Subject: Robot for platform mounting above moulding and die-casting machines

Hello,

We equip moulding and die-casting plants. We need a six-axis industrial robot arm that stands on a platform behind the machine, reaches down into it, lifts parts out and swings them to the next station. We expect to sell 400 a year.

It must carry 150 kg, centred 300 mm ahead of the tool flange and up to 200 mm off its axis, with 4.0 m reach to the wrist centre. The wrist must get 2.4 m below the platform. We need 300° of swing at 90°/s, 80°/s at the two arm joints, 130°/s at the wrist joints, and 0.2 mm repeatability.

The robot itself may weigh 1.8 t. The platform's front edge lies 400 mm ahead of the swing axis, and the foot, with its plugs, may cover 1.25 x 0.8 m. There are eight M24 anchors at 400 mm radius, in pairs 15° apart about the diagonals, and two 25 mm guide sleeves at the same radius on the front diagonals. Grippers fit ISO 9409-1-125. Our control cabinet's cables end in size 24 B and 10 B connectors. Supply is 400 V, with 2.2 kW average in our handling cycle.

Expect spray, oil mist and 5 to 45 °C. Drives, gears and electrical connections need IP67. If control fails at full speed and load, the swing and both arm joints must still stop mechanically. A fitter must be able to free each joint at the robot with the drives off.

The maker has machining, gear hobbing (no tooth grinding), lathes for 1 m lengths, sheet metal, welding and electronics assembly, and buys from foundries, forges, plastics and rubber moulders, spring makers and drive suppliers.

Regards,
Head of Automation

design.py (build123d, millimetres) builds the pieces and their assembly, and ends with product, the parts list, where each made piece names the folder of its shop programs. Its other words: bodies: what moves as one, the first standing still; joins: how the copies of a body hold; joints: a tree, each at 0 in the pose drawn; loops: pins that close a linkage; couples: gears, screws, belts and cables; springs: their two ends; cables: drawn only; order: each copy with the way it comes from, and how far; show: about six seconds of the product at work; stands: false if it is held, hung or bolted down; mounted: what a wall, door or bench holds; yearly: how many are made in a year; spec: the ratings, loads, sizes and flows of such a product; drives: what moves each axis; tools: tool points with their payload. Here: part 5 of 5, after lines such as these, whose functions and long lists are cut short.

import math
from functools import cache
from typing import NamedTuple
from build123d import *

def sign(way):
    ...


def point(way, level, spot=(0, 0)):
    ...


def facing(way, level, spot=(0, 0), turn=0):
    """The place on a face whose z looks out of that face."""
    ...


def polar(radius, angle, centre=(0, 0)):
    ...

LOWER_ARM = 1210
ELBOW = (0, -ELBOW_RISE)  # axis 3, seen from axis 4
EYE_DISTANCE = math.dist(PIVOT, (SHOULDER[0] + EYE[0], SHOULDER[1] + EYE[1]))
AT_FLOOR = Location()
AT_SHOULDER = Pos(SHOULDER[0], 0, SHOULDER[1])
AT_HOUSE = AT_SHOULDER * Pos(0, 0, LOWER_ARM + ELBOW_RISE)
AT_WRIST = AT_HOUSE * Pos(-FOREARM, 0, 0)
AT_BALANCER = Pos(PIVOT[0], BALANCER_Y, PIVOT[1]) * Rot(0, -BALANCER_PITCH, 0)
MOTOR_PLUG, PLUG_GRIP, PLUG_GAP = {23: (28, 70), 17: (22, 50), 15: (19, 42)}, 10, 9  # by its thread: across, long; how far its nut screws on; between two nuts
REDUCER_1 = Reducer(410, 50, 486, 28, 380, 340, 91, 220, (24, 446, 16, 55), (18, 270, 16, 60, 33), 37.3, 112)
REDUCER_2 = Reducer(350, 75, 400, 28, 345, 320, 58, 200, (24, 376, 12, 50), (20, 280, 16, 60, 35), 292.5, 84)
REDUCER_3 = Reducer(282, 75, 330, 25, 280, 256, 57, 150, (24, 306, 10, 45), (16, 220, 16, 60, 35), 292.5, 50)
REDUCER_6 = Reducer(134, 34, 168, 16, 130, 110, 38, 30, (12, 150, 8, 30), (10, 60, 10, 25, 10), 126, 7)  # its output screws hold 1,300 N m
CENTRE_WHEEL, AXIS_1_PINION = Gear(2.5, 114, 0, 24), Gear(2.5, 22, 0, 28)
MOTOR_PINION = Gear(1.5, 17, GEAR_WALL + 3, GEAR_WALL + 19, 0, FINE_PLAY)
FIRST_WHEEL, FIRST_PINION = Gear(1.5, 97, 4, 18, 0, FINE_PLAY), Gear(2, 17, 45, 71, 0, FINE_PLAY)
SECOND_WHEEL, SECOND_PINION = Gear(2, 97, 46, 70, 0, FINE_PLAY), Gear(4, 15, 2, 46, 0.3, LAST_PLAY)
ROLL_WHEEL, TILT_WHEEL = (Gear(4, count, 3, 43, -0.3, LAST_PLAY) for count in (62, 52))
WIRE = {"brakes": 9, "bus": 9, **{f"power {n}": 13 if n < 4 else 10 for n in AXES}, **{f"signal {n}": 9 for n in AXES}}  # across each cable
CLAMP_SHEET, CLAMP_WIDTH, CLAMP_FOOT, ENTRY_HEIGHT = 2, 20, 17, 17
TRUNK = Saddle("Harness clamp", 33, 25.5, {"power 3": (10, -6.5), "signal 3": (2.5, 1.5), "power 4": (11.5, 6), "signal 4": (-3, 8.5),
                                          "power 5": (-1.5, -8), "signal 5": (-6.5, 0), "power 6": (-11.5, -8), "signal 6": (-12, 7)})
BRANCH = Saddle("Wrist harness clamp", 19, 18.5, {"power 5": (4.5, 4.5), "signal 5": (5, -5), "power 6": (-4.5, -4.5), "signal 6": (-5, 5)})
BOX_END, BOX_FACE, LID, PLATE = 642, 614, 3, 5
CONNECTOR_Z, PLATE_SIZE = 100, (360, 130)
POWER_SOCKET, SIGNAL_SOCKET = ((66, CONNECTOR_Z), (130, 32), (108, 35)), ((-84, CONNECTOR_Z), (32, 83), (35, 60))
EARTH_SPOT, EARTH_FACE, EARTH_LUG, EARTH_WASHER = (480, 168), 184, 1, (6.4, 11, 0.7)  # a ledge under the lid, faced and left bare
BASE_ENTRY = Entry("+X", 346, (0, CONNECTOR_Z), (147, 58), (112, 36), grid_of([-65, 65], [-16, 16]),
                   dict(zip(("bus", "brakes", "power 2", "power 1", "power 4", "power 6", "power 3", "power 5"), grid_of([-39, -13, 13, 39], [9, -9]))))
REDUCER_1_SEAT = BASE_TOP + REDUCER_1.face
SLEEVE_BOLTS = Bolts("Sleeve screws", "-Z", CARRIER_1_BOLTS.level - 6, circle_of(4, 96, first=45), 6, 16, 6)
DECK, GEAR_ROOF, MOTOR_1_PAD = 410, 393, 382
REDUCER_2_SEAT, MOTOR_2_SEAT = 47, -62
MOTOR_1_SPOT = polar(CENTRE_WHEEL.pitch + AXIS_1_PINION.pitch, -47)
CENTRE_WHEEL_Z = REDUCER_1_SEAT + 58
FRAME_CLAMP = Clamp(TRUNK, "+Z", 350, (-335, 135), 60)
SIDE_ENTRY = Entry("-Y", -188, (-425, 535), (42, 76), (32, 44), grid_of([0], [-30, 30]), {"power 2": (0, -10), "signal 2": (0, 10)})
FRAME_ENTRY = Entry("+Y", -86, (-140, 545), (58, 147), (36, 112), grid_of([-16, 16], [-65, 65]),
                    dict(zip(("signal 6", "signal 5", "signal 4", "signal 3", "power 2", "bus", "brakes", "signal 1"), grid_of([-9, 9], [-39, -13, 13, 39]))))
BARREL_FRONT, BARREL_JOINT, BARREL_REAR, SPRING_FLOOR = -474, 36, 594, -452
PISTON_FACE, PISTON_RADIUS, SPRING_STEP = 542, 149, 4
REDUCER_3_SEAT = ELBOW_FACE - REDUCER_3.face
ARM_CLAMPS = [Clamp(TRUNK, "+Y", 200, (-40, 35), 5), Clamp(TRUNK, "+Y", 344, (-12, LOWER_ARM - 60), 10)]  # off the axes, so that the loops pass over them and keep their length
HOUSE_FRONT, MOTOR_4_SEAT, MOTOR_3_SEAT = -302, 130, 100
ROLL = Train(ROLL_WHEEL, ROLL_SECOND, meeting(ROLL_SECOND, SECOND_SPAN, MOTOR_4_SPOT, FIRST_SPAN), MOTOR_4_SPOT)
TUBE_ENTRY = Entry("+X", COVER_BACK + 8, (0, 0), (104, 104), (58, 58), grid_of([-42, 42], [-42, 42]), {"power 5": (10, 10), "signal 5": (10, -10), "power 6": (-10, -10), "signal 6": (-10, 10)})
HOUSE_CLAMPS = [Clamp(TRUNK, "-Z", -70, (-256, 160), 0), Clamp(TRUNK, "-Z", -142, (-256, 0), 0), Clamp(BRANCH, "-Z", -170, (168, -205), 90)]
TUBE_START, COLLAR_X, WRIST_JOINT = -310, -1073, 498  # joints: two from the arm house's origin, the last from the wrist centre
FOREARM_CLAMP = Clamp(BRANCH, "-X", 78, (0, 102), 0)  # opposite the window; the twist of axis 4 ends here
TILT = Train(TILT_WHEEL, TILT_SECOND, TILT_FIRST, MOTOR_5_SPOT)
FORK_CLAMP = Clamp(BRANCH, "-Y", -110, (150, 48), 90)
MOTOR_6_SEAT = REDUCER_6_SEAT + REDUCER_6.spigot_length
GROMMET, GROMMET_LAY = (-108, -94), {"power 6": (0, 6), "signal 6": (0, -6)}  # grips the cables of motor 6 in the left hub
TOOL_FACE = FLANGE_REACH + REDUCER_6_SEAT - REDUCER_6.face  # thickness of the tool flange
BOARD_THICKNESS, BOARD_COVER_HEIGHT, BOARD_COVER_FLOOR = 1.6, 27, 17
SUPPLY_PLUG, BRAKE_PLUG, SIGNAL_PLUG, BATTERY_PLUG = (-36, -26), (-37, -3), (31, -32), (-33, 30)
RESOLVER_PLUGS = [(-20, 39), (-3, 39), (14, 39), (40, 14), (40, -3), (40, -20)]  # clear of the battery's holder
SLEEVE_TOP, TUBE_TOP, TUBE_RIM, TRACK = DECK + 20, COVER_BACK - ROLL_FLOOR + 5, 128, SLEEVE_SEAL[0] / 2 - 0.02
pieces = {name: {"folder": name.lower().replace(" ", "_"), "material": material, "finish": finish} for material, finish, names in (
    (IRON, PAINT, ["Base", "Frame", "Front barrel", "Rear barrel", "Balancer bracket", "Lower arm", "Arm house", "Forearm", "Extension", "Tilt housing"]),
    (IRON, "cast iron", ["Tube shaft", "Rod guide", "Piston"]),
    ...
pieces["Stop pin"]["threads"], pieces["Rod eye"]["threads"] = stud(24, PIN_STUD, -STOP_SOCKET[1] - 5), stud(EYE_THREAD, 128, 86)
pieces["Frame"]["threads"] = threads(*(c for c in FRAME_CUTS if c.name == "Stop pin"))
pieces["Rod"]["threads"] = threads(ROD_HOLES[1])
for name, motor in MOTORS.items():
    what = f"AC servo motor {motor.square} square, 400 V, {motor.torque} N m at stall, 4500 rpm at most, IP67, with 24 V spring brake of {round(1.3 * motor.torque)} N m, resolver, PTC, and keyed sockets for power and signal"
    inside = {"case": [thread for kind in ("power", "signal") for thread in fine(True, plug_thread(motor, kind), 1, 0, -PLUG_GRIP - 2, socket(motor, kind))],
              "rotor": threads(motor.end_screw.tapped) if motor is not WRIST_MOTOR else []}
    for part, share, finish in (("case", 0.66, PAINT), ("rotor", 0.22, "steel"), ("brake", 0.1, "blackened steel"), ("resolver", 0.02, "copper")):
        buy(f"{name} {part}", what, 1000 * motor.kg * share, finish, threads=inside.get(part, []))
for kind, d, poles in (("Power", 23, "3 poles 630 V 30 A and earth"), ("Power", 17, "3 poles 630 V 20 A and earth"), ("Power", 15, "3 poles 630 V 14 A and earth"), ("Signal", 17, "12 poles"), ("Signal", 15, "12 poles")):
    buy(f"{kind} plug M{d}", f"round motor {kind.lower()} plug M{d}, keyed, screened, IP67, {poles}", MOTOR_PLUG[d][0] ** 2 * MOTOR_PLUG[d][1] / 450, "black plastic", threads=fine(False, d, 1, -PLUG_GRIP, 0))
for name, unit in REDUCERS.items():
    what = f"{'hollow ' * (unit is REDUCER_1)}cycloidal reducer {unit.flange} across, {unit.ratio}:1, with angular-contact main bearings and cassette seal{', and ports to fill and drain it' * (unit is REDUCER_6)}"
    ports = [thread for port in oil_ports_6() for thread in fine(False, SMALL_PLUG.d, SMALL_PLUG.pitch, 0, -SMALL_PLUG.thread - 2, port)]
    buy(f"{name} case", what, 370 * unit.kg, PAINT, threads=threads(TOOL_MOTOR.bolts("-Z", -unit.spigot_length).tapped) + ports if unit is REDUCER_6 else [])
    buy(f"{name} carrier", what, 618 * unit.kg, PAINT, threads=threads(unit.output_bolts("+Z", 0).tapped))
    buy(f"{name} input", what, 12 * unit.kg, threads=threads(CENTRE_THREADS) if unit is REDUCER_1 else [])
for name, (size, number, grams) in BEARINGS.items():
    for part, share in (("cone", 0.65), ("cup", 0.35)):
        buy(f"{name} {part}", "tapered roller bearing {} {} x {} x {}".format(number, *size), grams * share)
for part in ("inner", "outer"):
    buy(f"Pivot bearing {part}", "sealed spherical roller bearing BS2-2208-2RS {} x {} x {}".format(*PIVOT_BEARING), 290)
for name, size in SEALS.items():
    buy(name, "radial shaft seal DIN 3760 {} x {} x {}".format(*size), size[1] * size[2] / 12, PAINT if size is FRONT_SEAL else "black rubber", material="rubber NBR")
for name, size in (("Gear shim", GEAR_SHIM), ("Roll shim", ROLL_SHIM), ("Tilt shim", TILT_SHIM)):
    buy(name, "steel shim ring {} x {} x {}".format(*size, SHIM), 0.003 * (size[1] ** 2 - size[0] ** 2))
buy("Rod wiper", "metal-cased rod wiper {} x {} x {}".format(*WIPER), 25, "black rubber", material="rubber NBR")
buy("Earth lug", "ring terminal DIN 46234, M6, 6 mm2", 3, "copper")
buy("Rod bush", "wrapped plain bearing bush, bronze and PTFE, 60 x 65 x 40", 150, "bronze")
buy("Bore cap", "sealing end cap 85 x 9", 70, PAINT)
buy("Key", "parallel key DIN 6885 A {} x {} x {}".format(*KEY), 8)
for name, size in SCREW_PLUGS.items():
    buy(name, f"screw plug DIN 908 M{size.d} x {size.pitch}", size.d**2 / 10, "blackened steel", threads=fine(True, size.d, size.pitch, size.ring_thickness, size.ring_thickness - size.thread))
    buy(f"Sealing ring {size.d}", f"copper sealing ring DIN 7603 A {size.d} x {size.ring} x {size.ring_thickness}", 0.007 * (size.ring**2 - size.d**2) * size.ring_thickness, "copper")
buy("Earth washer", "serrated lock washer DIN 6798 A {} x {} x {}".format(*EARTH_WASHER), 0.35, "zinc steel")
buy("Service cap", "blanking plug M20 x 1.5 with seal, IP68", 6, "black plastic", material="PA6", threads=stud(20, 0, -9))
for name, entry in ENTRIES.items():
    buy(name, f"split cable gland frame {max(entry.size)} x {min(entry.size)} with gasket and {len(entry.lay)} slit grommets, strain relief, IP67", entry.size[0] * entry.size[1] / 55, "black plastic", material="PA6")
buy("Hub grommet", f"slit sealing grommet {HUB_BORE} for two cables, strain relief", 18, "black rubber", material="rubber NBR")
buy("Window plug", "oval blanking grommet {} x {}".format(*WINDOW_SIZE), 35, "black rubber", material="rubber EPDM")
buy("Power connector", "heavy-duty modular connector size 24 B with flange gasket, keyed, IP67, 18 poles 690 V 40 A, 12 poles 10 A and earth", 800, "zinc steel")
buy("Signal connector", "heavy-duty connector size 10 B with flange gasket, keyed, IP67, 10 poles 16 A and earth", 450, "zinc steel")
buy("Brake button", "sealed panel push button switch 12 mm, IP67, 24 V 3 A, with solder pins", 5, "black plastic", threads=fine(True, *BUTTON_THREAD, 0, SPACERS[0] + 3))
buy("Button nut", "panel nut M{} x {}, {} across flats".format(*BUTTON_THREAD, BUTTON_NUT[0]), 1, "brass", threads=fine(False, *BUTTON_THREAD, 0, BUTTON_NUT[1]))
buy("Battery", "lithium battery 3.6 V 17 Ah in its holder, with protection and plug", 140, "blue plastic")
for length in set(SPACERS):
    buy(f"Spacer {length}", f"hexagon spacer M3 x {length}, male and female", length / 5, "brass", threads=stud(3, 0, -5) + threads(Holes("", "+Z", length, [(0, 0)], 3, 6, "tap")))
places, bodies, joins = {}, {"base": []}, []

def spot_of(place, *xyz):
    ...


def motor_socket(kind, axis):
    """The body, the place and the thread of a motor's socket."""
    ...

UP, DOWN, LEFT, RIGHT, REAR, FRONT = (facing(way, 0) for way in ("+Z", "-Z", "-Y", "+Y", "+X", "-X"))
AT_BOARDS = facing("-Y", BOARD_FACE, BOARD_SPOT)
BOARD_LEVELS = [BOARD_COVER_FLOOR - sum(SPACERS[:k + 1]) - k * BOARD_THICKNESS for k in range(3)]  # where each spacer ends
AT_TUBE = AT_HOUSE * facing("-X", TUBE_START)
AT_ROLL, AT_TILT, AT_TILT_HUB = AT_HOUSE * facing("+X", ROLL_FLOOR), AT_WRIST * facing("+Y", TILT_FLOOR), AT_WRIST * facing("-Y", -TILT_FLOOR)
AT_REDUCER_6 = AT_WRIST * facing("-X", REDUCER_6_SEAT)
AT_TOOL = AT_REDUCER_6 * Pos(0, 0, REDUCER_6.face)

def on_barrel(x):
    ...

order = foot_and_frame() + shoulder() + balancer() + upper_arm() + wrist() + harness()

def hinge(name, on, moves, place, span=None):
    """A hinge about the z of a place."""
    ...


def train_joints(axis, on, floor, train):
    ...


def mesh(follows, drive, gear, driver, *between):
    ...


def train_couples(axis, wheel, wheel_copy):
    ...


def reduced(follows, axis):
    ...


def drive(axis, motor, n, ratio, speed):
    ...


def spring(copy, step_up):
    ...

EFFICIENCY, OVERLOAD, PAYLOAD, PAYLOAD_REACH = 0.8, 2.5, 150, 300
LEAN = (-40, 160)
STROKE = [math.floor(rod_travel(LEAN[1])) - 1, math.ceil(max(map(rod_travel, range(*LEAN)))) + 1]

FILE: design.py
WRIST_STAGES = FIRST_WHEEL.teeth / MOTOR_PINION.teeth * SECOND_WHEEL.teeth / FIRST_PINION.teeth / SECOND_PINION.teeth
AT_ELBOW = AT_HOUSE * Pos(ELBOW[0], 0, ELBOW[1])
AT_FLANGE = AT_TOOL * Pos(0, 0, TOOL_FACE)
joints = [
    hinge("axis 1", "base", "frame", facing("+Z", REDUCER_1_SEAT), [-170, 170]),
    hinge("axis 2", "frame", "lower arm", AT_SHOULDER * facing("-Y", REDUCER_2_SEAT), LEAN),
    hinge("axis 3", "lower arm", "arm house", AT_ELBOW * facing("-Y", REDUCER_3_SEAT), [-180, 70]),
    hinge("axis 4", "arm house", "forearm", AT_HOUSE * REAR, [-300, 300]),
    hinge("axis 5", "forearm", "tilt", AT_WRIST * RIGHT, [-130, 130]),
    hinge("axis 6", "tilt", "flange", AT_REDUCER_6, [-360, 360]),
    hinge("centre gear", "frame", "centre gear", facing("+Z", CENTRE_WHEEL_Z)),
    hinge("rotor 1", "frame", "rotor 1", facing("+Z", DECK, MOTOR_1_SPOT)),
    hinge("rotor 2", "frame", "rotor 2", AT_SHOULDER * facing("-Y", MOTOR_2_SEAT)),
    hinge("rotor 3", "arm house", "rotor 3", AT_ELBOW * facing("-Y", MOTOR_3_SEAT)),
    *train_joints(4, "arm house", AT_ROLL, ROLL),
    *train_joints(5, "forearm", AT_TILT, TILT),
    hinge("rotor 6", "tilt", "rotor 6", AT_WRIST * facing("-X", MOTOR_6_SEAT)),
    hinge("barrel", "frame", "barrel", AT_BALANCER * RIGHT, [-16, 16]),
    hinge("rod", "barrel", "rod", on_barrel(BARREL_FRONT), STROKE) | {"type": "slide"},
]
couples = [
    reduced("centre gear", 1), mesh("rotor 1", "centre gear", AXIS_1_PINION, CENTRE_WHEEL, "Axis 1 pinion-1", "Centre wheel-1"),
    reduced("rotor 2", 2), reduced("rotor 3", 3), *train_couples(4, ROLL_WHEEL, "Roll wheel-1"), *train_couples(5, TILT_WHEEL, "Tilt wheel-1"), reduced("rotor 6", 6),
]


# ---------------------------------------------------------------- cables
def station(body, link, xyz, way):
    return body, (link * Pos(*xyz)).position, ((link * Pos(*way)).position - link.position).normalized()


def stations(body, link, *rows):
    return [station(body, link, xyz, way) for xyz, way in rows]


def beside(route, across, u, v):
    """One cable of a bundle: it keeps its place (u, v) in a section that starts with u along across, and lies square in each saddle."""
    across, own = Vector(across), []
    for body, at, way, *square in route:
        across = max(square, key=across.dot) if square else (across - way * across.dot(way)).normalized()
        own.append((body, at + across * u + across.cross(way) * v, way))
    return own


def backward(route):
    return [(body, at, -way) for body, at, way in route[::-1]]


def at_motor(name):
    """The tail of its plug."""
    kind, axis = name.split()
    body, mouth, d = motor_socket(kind, int(axis))
    return station(body, mouth, (0, 0, MOTOR_PLUG[d][1] - PLUG_GRIP), (0, 0, -1))


def cable(d, *route):
    return {"d": d, "finish": "black rubber", "through": [[body, [round(c, 1) for c in at], [round(c, 3) for c in way]] for body, at, way in route]}


def in_saddle(body, link, where, sense=1):
    """Just before and just behind a saddle."""
    middle = point(where.way, where.level + sign(where.way) * where.saddle.height / 2, where.spot)
    along, across = (point(where.way, 0, polar(sense, where.across + turn)) for turn in (90, 0))
    return [(*station(body, link, middle + along * s, along), *(station(body, link, middle, across * side)[2] for side in (1, -1))) for s in (-14, 14)]


def inward(body, entry, name, link=AT_FLOOR):
    """Through an entry and the wall behind it."""
    spot = [a + b for a, b in zip(entry.spot, entry.lay[name])]
    return stations(body, link, *((point(entry.way, entry.level + sign(entry.way) * out, spot), point(entry.way, -sign(entry.way))) for out in (ENTRY_HEIGHT + 2, -22)))


def from_socket(name):
    """From the connector, out of the box, and up through the sleeve, where the eight cables stand in a ring and twist."""
    u, v = BASE_ENTRY.lay[name]
    x, y = polar(18, 90 + (u * 45 / 26 - 90) * math.copysign(1, v))
    start = SIGNAL_SOCKET[0] if name == "bus" else (POWER_SOCKET[0][0] + 0.85 * u - 13, CONNECTOR_Z + v)
    return [station("base", AT_FLOOR, (SOCKET_BACK, *start), (-1, 0, 0)), *inward("base", BASE_ENTRY, name),
            *stations("base", AT_FLOOR, ((100, 1.3 * y, 70 + x), (-1, 0, 0)), ((x, y, SLEEVE_BOLTS.level), (0, 0, 1))), station("frame", AT_FLOOR, (x, y, SLEEVE_TOP), (0, 0, 1))]


def to_board(route, spot, level):
    """On across the frame's room, and out along its round boss to a plug."""
    before, plug = stations("frame", AT_BOARDS, (Vector(spot) * 1.1 + (0, 0, -80), (0, 0, 1)), ((*spot, level), (0, 0, 1)))
    span = before[1] - route[-1][1]
    return [*route, ("frame", route[-1][1] + span / 2, (span * 2 - (route[-1][2] + before[2]) * span.length / 2).normalized()), before, plug]


def from_board(axis):
    return backward(to_board(inward("frame", FRAME_ENTRY, f"signal {axis}"), RESOLVER_PLUGS[axis - 1], PLUG_LEVEL))


def brake_pair(k, spot):
    """The brake's and the PTC's pairs: out of a signal cable, between board and battery, and through the notch to the brake board's plug."""
    end, level = Vector(BRAKE_PLUG) + (0, LEAD_WIRE * (2.5 - k)), PLUG_LEVEL - 14
    way = (end - Vector(spot)).normalized()
    return cable(LEAD_WIRE, *stations("frame", AT_BOARDS, ((*spot, level - 12), (0, 0, 1)), (Vector(*spot, level) + way * 12, way), (end + (0, 0, level) - way * 12, way),
                                      (end + (0, 0, level + 12), (0, 0, 1)), (end + (0, 0, BRAKE_LEVEL), (0, 0, 1))))


def up_the_arm(name):
    """A cable of axes 3 to 6, as far as the arm house."""
    kind, axis = name.split()
    trunk = beside(ARM_ROUTE, (0, 1, 0), *TRUNK.lay[name])
    return [*from_socket(name), *trunk] if kind == "power" else [*from_board(int(axis)), *trunk[1:]]


def to_wrist(name):
    return [*up_the_arm(name), *beside(HOUSE_ROUTE, (0, 1, 0), *BRANCH.lay[name]), *inward("arm house", TUBE_ENTRY, name, AT_HOUSE), *beside(WRIST_ROUTE, (0, 1, 0), *BRANCH.lay[name])]


def pair(kind, route, across, half=6):
    """The power and the signal cable of one motor, side by side."""
    return beside(route, across, half if kind == "power" else -half, 0)


LEAD_WIRE, EARTH_WIRE, SOCKET_BACK = 3, 5, BOX_FACE + PLATE - 24
BRAKE_LEVEL, PLUG_LEVEL = (z - BOARD_THICKNESS for z in BOARD_LEVELS[:2])
# The loops at shoulder and elbow, 510 and 540 long between their saddles, need 490 at most; they are drawn through fixed points
ARM_ROUTE = [
    *stations("frame", AT_FLOOR, ((-66, 28, 505), (-1, 0.25, 0)), ((-215, 72, 440), (-1, 0.45, -0.6))), *in_saddle("frame", AT_FLOOR, FRAME_CLAMP),
    *stations("frame", AT_FLOOR, ((-470, 204, 356), (-1, 0.25, 0))), *stations("lower arm", AT_SHOULDER, ((15, 212, -125), (-1, 0, 1))), *in_saddle("lower arm", AT_SHOULDER, ARM_CLAMPS[0]),
    *stations("lower arm", AT_SHOULDER, ((-55, 250, 200), (-0.1, 0.35, 1)), ((-72, 300, 440), (0, 0.05, 1)), ((0, 340, 960), (0.05, 0.1, 1))), *in_saddle("lower arm", AT_SHOULDER, ARM_CLAMPS[1]),
    *stations("lower arm", AT_SHOULDER, ((-45, 400, LOWER_ARM + 50), (-0.5, 0.5, 1))), *stations("arm house", AT_HOUSE, ((-235, 385, -55), (-0.5, -1, 0))),
    *(row for where in HOUSE_CLAMPS[:2] for row in in_saddle("arm house", AT_HOUSE, where, -1)),
]
HOUSE_ROUTE = [
    *stations("arm house", AT_HOUSE, ((-190, -150, -185), (1, -0.7, -0.2))), *in_saddle("arm house", AT_HOUSE, HOUSE_CLAMPS[2], -1),
    *stations("arm house", AT_HOUSE, ((305, -135, -145), (1, 1, 0.8)), ((382, -46, -48), (0, 1, 1))),
]
WRIST_ROUTE = [
    *stations("forearm", AT_TUBE, ((20, 0, -12), (0.35, 0, 1))), *in_saddle("forearm", AT_TUBE, FOREARM_CLAMP),
    *stations("forearm", AT_WRIST, ((WRIST_JOINT + 30, -15, 20), (-1, -0.1, 0.2)), ((390, -37, 77), (-1, -0.2, 0.2)), ((264, -94, 60), (-1, -0.6, -0.3))), *in_saddle("forearm", AT_WRIST, FORK_CLAMP),
]
MOTOR_5_ROUTES = {"power": stations("forearm", AT_WRIST, ((89, -137, 2), (0, -0.5, -1)), ((120, -149, -36), (1, 0.1, -0.4)), ((178, -108, -10), (0.4, 0.7, 1))),
                  "signal": stations("forearm", AT_WRIST, ((92, -135, -2), (-0.1, -0.3, -1)), ((126, -146, -44), (1, 0.1, -0.2)), ((182, -112, -27), (0.7, 1, 0.5)))}
MOTOR_6_ROUTE = [*stations("forearm", AT_WRIST, ((52, -166, 6), (-1, 0, 0))),
                 *stations("tilt", AT_WRIST, ((0, GROMMET[0] - 4, 0), (0, 1, 0)), ((0, GROMMET[1], 0), (0, 1, 0)), ((9.5, -71.5, 0), (1, 1, 0)), ((32, -62, 0), (1, 0, 0)))]
MOTOR_6_BEND = stations("tilt", AT_WRIST, ((66, -64, 0), (1, 0, 0)), ((90, -54, 0), (1, 1, 0)))
# Supply, from the controller's cabinet, which holds the fuses, the drivers, the brake output, the contactors and the stop button:
# - drives: six three-phase outputs, 400 V, 60 A peak for axes 1 to 3 and 25 A for 4 to 6, through the power connector, and by a screened power cable of 4 x 4 or 4 x 1.5 mm2 to each motor;
# - earth: from the power connector to a bare face of its own in the base, under a serrated washer, and by one core of its power cable to each motor;
# - brakes: 24 V, 6 A, through the power connector to J1 of the brake board, on two poles each for 24 V, release and 0 V; there a button frees each axis;
#   on from J3, which has four poles for each motor, by 2 x 0.34 mm2 of that motor's signal cable;
# - the motors' PTCs: a pair of each signal cable to the other two poles at J3; the board's tracks join the six in series, and two poles of J1 lead them back to the cabinet in the brakes' cable;
# - measuring: 24 V, 0.5 A and the serial bus, through the signal connector to the measurement board, which feeds and reads each resolver
#   by three screened pairs of its motor's signal cable; a 3.6 V battery keeps the count of turns.
# The stop button brakes the axes with their drives, opens the brakes' 24 V, and cuts the drives when the brakes have closed; a power loss opens that 24 V at once.
# All are robot cables that bear 450 degrees of twist on 0.5 m. They are gripped on both sides of each axis.
routes = {
    "brakes": to_board([*from_socket("brakes"), *stations("frame", AT_FLOOR, ((-50, -12, 545), (-1, 0, 0.5))), *inward("frame", FRAME_ENTRY, "brakes")], SUPPLY_PLUG, BRAKE_LEVEL),
    "bus": to_board([*from_socket("bus"), *stations("frame", AT_FLOOR, ((-60, -26, 528), (-1, 0, 0.2))), *inward("frame", FRAME_ENTRY, "bus")], SIGNAL_PLUG, PLUG_LEVEL),
    "power 1": [*from_socket("power 1"), *stations("frame", AT_FLOOR, ((-102, -82, 607), (0.2, -0.4, 1))), at_motor("power 1")],
    "signal 1": [*from_board(1), *stations("frame", AT_FLOOR, ((-121, -28, 610), (0.4, 0.3, 1)), ((-83, -77, 669), (0.4, -1, 0.1))), at_motor("signal 1")],
    "power 2": [*from_socket("power 2"), *stations("frame", AT_FLOOR, ((-70, -8, 506), (-1, 0, 0))), *inward("frame", FRAME_ENTRY, "power 2"),
                *stations("frame", AT_FLOOR, ((-185, -160, 452), (-1, -0.1, -0.7)), ((-370, -90, 480), (-1, 0, 0.8))), *backward(inward("frame", SIDE_ENTRY, "power 2")), at_motor("power 2")],
    "signal 2": [*backward(to_board([*inward("frame", SIDE_ENTRY, "signal 2"), *stations("frame", AT_FLOOR, ((-370, -115, 560), (1, 0, 0)))], RESOLVER_PLUGS[1], PLUG_LEVEL)), at_motor("signal 2")],
}
for kind in ("power", "signal"):
    routes[f"{kind} 3"] = [*up_the_arm(f"{kind} 3"), at_motor(f"{kind} 3")]
    routes[f"{kind} 4"] = [*up_the_arm(f"{kind} 4"), *pair(kind, stations("arm house", AT_HOUSE, ((-145, -222, -221), (1, -0.2, -0.5))), (1, 0, 0)), at_motor(f"{kind} 4")]
    routes[f"{kind} 5"] = [*to_wrist(f"{kind} 5"), *MOTOR_5_ROUTES[kind], at_motor(f"{kind} 5")]
    routes[f"{kind} 6"] = [*to_wrist(f"{kind} 6"), *pair(kind, MOTOR_6_ROUTE, (0, 0, 1)), *pair(kind, MOTOR_6_BEND[:1], (0, 0, 1), 11), *pair(kind, MOTOR_6_BEND[1:], (0, 0, 1), 12), at_motor(f"{kind} 6")]
cables = [
    *(cable(WIRE[name], *route) for name, route in routes.items()), *(brake_pair(k, spot) for k, spot in enumerate(RESOLVER_PLUGS)),
    cable(LEAD_WIRE, *stations("frame", AT_BOARDS, ((*BATTERY_PLUG, PLUG_LEVEL), (0, 0, -1)), ((BATTERY_PLUG[0] + 12, 15, BOARD_LEVELS[2] - 19), (0, -1, 0)))),
    cable(EARTH_WIRE, *stations("base", AT_FLOOR, ((SOCKET_BACK, POWER_SOCKET[0][0] + 46, CONNECTOR_Z), (-1, 0, 0)), ((EARTH_SPOT[0] + 22, EARTH_SPOT[1], EARTH_FACE + 3.5), (-1, 0, 0)))) | {"finish": "green plastic"},
]

product = {
    "name": "Six-axis shelf-mounted industrial robot, 150 kg, 4.0 m",
    "yearly": 400,
    "pieces": pieces, "bodies": bodies, "joins": joins, "order": order, "joints": joints, "couples": couples, "cables": cables,
    "loops": [{"between": ["rod", "lower arm"], "at": spot_of(AT_BALANCER, -EYE_DISTANCE, 0, 0), "axis": [0, 1, 0]}],
    "springs": [spring("Outer spring-1", 0), spring("Inner spring-1", SPRING_STEP)],
    # Stretched out with its payload 300 before the flange, axis 2 bears 14,000 N m; the balancer leaves its drive 7,800 reaching forward, and 8,400 at most in any pose.
    # The controller keeps starts and stops within the 17,500 and 12,250 N m that reducers 2 and 3 allow for them; the peaks come in an emergency stop, for which they allow twice that.
    "drives": [
        drive(1, "Main motor", 2, REDUCER_1.ratio * CENTRE_WHEEL.teeth / AXIS_1_PINION.teeth, 100), drive(2, "Main motor", 1, REDUCER_2.ratio, 90), drive(3, "Elbow motor", 1, REDUCER_3.ratio, 90),
        drive(4, "Wrist motor", 1, WRIST_STAGES * ROLL_WHEEL.teeth, 200), drive(5, "Wrist motor", 2, WRIST_STAGES * TILT_WHEEL.teeth, 150), drive(6, "Tool motor", 1, REDUCER_6.ratio, 210),
    ],
    "tools": [{"on": "Tool flange-1", "at": spot_of(AT_FLANGE, 0, 0, 0), "payload_kg": PAYLOAD}],
    "stands": False, "mounted": ["Base-1"],
    "show": [
        {"move": {"axis 1": -35, "axis 2": 45, "axis 3": -15, "axis 5": -60}, "seconds": 1.4},
        {"move": {"axis 2": 10, "axis 3": -25, "axis 5": -105, "axis 6": 90}, "seconds": 1},
        {"move": {"axis 1": 70, "axis 2": -15, "axis 3": 5, "axis 4": 180, "axis 5": 60, "axis 6": -270}, "seconds": 1.8},
        {"move": {"axis 2": 40, "axis 3": -5, "axis 5": 55}, "seconds": 1},
        {"move": {"axis 1": 0, "axis 2": 0, "axis 3": 0, "axis 4": 0, "axis 5": 0, "axis 6": 0}, "seconds": 1.4},
    ],
    "spec": {"grams": 1590000, "volts": 400, "watts": 2200, "ip": 67, "mates": [["Tool flange-1", "PCD 125"]],  # motors, gear cases, forearm, wrist, connector box and board room are tight; the cable ways in base and lower arm are open and drain
             "loads": [{"on": "Tool flange-1", "newtons": round(9.81 * PAYLOAD), "way": [0, 0, -1], "at": spot_of(AT_FLANGE, 0, 0, PAYLOAD_REACH)}]},
}
